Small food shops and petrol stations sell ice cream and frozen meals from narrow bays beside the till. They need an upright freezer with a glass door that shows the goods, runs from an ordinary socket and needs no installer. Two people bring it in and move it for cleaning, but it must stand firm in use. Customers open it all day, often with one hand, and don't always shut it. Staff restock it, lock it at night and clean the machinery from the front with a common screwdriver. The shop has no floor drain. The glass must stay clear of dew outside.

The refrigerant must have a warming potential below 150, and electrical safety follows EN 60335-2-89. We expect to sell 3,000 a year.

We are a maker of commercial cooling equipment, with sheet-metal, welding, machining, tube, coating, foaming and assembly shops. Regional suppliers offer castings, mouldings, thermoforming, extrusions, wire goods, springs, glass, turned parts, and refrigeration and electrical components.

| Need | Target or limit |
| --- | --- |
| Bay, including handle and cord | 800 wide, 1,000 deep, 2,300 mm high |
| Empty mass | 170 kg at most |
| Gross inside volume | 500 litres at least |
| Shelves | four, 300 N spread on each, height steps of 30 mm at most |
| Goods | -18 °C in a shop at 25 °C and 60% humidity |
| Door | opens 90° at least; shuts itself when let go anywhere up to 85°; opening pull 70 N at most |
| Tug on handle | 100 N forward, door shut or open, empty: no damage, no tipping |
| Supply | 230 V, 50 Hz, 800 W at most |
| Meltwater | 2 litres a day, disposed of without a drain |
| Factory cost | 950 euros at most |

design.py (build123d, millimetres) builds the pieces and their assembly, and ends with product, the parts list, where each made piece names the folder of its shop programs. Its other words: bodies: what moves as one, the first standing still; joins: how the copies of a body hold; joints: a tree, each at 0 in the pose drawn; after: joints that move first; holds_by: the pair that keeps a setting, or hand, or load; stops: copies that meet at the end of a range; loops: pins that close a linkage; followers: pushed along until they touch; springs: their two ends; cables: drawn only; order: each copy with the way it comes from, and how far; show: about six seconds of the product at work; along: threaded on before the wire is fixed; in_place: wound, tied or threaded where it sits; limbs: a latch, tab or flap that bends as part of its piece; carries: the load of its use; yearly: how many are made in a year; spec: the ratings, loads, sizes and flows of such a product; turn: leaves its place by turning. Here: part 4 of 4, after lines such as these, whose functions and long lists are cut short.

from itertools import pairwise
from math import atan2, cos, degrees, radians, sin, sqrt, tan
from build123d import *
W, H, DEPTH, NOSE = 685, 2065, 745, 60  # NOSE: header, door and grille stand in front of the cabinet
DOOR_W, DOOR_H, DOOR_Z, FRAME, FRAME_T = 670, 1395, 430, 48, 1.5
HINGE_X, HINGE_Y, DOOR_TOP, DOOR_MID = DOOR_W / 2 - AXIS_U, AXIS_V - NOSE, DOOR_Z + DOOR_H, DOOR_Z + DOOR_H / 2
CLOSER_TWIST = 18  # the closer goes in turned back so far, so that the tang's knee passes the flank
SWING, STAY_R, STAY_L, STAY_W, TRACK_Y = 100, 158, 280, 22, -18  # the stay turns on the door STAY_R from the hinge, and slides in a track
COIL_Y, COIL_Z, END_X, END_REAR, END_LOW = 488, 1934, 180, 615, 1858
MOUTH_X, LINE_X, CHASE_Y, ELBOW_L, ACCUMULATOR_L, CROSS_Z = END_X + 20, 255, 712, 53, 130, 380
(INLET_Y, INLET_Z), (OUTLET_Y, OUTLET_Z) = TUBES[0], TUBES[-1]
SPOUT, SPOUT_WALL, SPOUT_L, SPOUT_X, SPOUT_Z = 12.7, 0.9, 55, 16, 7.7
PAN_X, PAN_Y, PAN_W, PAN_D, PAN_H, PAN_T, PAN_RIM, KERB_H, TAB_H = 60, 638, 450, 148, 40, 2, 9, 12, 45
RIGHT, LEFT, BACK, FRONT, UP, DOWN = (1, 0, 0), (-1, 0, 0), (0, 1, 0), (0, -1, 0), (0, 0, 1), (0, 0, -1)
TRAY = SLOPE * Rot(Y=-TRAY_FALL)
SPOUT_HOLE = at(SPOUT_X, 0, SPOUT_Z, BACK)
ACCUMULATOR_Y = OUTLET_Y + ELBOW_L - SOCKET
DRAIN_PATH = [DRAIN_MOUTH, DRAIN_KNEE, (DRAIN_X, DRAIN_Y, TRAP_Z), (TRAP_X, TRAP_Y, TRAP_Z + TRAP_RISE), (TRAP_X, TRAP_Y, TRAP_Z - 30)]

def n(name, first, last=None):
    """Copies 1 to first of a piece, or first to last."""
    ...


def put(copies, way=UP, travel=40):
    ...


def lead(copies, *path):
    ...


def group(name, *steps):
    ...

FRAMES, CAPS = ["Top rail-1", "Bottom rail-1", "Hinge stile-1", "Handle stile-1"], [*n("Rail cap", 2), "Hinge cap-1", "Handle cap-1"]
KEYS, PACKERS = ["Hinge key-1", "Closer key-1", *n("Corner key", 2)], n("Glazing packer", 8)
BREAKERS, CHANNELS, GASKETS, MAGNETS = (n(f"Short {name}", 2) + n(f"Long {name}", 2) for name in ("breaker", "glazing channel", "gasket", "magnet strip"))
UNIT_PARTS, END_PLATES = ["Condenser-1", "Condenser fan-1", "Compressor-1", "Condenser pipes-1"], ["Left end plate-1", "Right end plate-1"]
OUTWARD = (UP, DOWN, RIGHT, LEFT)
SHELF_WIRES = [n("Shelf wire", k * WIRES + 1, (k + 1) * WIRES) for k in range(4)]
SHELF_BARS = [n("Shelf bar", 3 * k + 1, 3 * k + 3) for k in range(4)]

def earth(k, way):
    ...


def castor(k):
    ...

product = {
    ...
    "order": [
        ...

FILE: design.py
        group("front rail", put("Front castor rail-1"), put(n("Rail weld nut", 2) + n("Rail weld nut", 5, 6)), put(castor(1), DOWN), put(castor(2), DOWN)),
        group("rear rail", put("Rear castor rail-1"), put(n("Rail weld nut", 3, 4)), put(castor(3), DOWN), put(castor(4), DOWN)),
        put("@front rail", DOWN), put("@rear rail", DOWN), put(n("Rail rivet", 16)),
        put(n("Rivet nut", 4), BACK), put(n("Rivet nut", 5, 8), FRONT), put(n("Unit rivet nut", 4)), *earth(1, UP),
        put("Cord gland-1", BACK), lead("Gland nut-1", (0, -20, 0), (0, 0, 100), (0, -760, 0)), put("Plug-1", BACK),
        lead(["Junction box-1", "LED driver-1", "Tape supply-1"], (0, 0, 15), (50, 0, 0), (0, -700, 0)), lead(n("Box screw", 2), (0, 0, 60), (60, 0, 0), (0, 300, 0)),
        put(n("Driver screw", 4)), put(n("Cable tie", 2), DOWN),
        put(UNIT_PARTS, FRONT, 560), put(n("Unit bolt", 4), UP, 20),
        group("bulkhead", put("Bulkhead-1"), put("Air seal-1", BACK), put("Grommet-1", FRONT)), put("@bulkhead", FRONT, 130), put(n("Bulkhead screw", 4), FRONT),
        put("Track-1", FRONT, 100), put(n("Track screw", 3), DOWN), put("Catch-1", DOWN), put(n("Catch screw", 2), DOWN), put("Roller-1", UP, 20),
        put(n("Foot nut", 2), DOWN), *[put([f"Levelling foot-{k}", f"Foot sole-{k}"], DOWN, 100) for k in (1, 2)], put(n("Foot stop", 2)),
        # The circuit is tested for leaks, evacuated and charged here, and the cores are drawn in; neither is a step
        put("Header mastic-1", FRONT), put("Conduit mastic-1", FRONT),

        group("tray", put("Drip tray-1"), put("Spout-1", Plane(TRAY).y_dir), put(n("Corner sealant", 2)), lead("Drain heater-1", -70 * Plane(TRAY).y_dir, (0, 0, 40))),
        lead("@tray", -35 * Plane(TRAY).y_dir, (0, 0, -260), (0, -680, 0)), lead(n("Tray screw", 2), -40 * Plane(TRAY).z_dir, (0, 0, -260), (0, -420, 0)),
        lead("Air baffle-1", (0, -30, 0), (0, 0, -60), (0, -700, 0)), put(n("Baffle screw", 6), FRONT),
        *[lead(f"Cover filler-{k}", (0, 0, -260), (x, 0, 0), (0, -700, 0)) for k, x in ((1, 30), (2, -30))],
        group("cover", put("Fan cover-1"), put(["Evaporator fan frame-1", "Evaporator fan rotor-1"], UP, 180), put(n("Fan screw", 4), FRONT),
              *[lead(n("Fan nut", k, k + 1), (0, 15, 0), (x, 0, 0)) for k, x in ((1, -60), (3, 60))], put("Probe-1", FRONT), put("Probe screw-1", FRONT), *earth(4, BACK)),
        lead("@cover", (0, -70, 0), (0, 0, -260), (0, -640, 0)), lead(n("Cover screw", 4), (0, -40, 0), (0, 0, -300), (0, -400, 0)),
        lead(n("Shelf rail", 2), (30, 0, 0), (0, -600, 0)), lead(n("Shelf rail", 3, 4), (-30, 0, 0), (0, -600, 0)),
        put(n("Liner screw", 8), RIGHT), put(n("Liner screw", 9, 16), LEFT),
        *[lead([f"Shelf clip-{k + 1}" for k in range(16) if k % 4 // 2 == side], (0, 0, 6), (x, 0, 0), (0, -600, 0)) for side, x in enumerate((30, -30))],
        *[step for k in range(4) for step in (
            group(f"shelf {k + 1}", put(f"Shelf frame-{k + 1}"), put(SHELF_BARS[k]), put(SHELF_WIRES[k]), put(f"Price strip-{k + 1}", FRONT)),
            lead(f"@shelf {k + 1}", (0, 0, 20), (0, -680, 0)))],
        group("top of door", put("Top rail-1"), put("Hinge key-1", RIGHT, 70), put("Corner key-1", LEFT, 70), put("Bush-1")),
        group("bottom of door", put("Bottom rail-1"), put("Door block-1", RIGHT, 200), put("Closer key-1", RIGHT, 70), put("Corner key-2", LEFT, 70), put("Keeper screw-1", DOWN)),
        group("handle stile", put("Handle stile-1"), put("Handle bar-1", UP, 800)),
        group("glazing", put("Glass-1"), *[put(c, way) for c, way in zip(CHANNELS, OUTWARD)]),
        group("lit cap", put("Hinge cap-1"), put("Door light-1", LEFT), put(n("Door light screw", 2), LEFT)),
        group("gasket", *[step for g, m, way, along in zip(GASKETS, MAGNETS, OUTWARD, (RIGHT, RIGHT, UP, UP)) for step in (
            group(g, put(g), put(m, along, DOOR_H)), put("@" + g, way))]),
        group("closer", put("Lower pin-1"), put("Spring anchor-1"), put("Door spring-1", DOWN, 380), put("Closer bush-1", DOWN, 80)),  # the pin is greased under the coils
        group("door", put("@bottom of door"), put("Hinge stile-1", UP, 100), put("@handle stile", UP, 100), put("@top of door", UP, 100),
              *[put(PACKERS[2 * k:2 * k + 2], -Vector(way)) for k, way in enumerate(OUTWARD)], put("@glazing", BACK), put(["Door heater-1", "Door grommet-1"], BACK),
              put(CAPS[:2], BACK), put("@lit cap", BACK), put(CAPS[3], BACK), put("@gasket", BACK), put("Handle-1", FRONT), put(n("Handle screw", 3), FRONT),
              put("Stay washer-1", DOWN), put("Stay-1", DOWN), put("Pivot screw-1", DOWN), put("Upper pin-1", UP, 60), put("Hinge bracket-1"), put("Pin nut-1"),
              {**put("@closer", DOWN, 380), "turn": {"at": [HINGE_X, HINGE_Y, DOOR_Z], "axis": UP, "angle": CLOSER_TWIST}},
              put("Closer bracket-1", DOWN), put("Index plate-1", DOWN), put("Closer nut-1", DOWN)),
        put("@door", FRONT, 80), put(n("Hinge screw", 4), FRONT), put(n("Sag washer", 2), FRONT), put(n("Sag screw", 2), FRONT), put("Slider screw-1", DOWN),
        put("Index screw-1", DOWN),  # once a spanner on the index plate has wound the closer by PRELOAD
        group("control box", put("Control box-1"), *earth(2, LEFT), put("Controller-1", FRONT, 50)),
        put("@control box", FRONT, 170), put(n("Control screw", 2), FRONT), put("Control screw-3", RIGHT),
        lead("Control lid-1", (0, 0, -18), (0, -170, 0)), put("Control screw-4", LEFT), put(n("Control screw", 5, 6), RIGHT),
        put("Header light-1", FRONT), put(n("Light screw", 2), FRONT),
        group("header", put("Header-1"), put("Diffuser-1", BACK, 70)), put("@header", FRONT, 80),
        group("grille", put("Grille-1"), put(["Lock barrel-1", "Lock plug-1"], FRONT), put("Lock nut-1", BACK, 70), put("Lock cam-1", BACK, 70)),
        put("@grille", FRONT, 80),
        put(n("Panel screw", 4), FRONT), put(n("Panel screw", 5, 6), LEFT), put(n("Panel screw", 7, 8), RIGHT),
        group("pan", put("Condensate pan-1"), put("Wick pack-1")), lead("@pan", (0, 0, KERB_H - 2), (0, 220, 0)),
        put("Rear guard-1", BACK), put(n("Guard screw", 4), BACK),
    ],
    "show": [
        {"light": True, "seconds": 0.5},
        {"move": {"door": SWING, "evaporator fan": 1080, "condenser fan": 1080}, "seconds": 2},
        {"move": {"evaporator fan": 1800, "condenser fan": 1800}, "seconds": 1, "steady": True},
        {"move": {"door": 0, "evaporator fan": 2880, "condenser fan": 2880}, "seconds": 2},
        {"move": {"lock": 90}, "seconds": 0.7},
    ],
    "carries": [{"on": wires, "newtons": 300} for wires in SHELF_WIRES],
    "spec": {"size": [W, None, H], "volts": 230, "watts": 660, "hot": {"Defrost heater-1": 300, "Heater cut-out-1": 55, "Face heater-1": 40, "Door heater-1": 40, "Drain heater-1": 40},
             "loads": [{"on": "Handle-1", "newtons": 100, "way": FRONT}],
             "flows": [{"of": "propane", "bar": 30, "in": [END_X - 10, INLET_Y, INLET_Z], "out": [LINE_X, ACCUMULATOR_Y + ACCUMULATOR_L / 2, OUTLET_Z], "bore": 6},
                       {"of": "water", "bar": 0, "in": (TRAY * SPOUT_HOLE * Pos(Z=SPOUT_L + 2)).position, "out": Vector(DRAIN_PATH[-1]) + (0, 0, 5), "bore": 10}]},
}
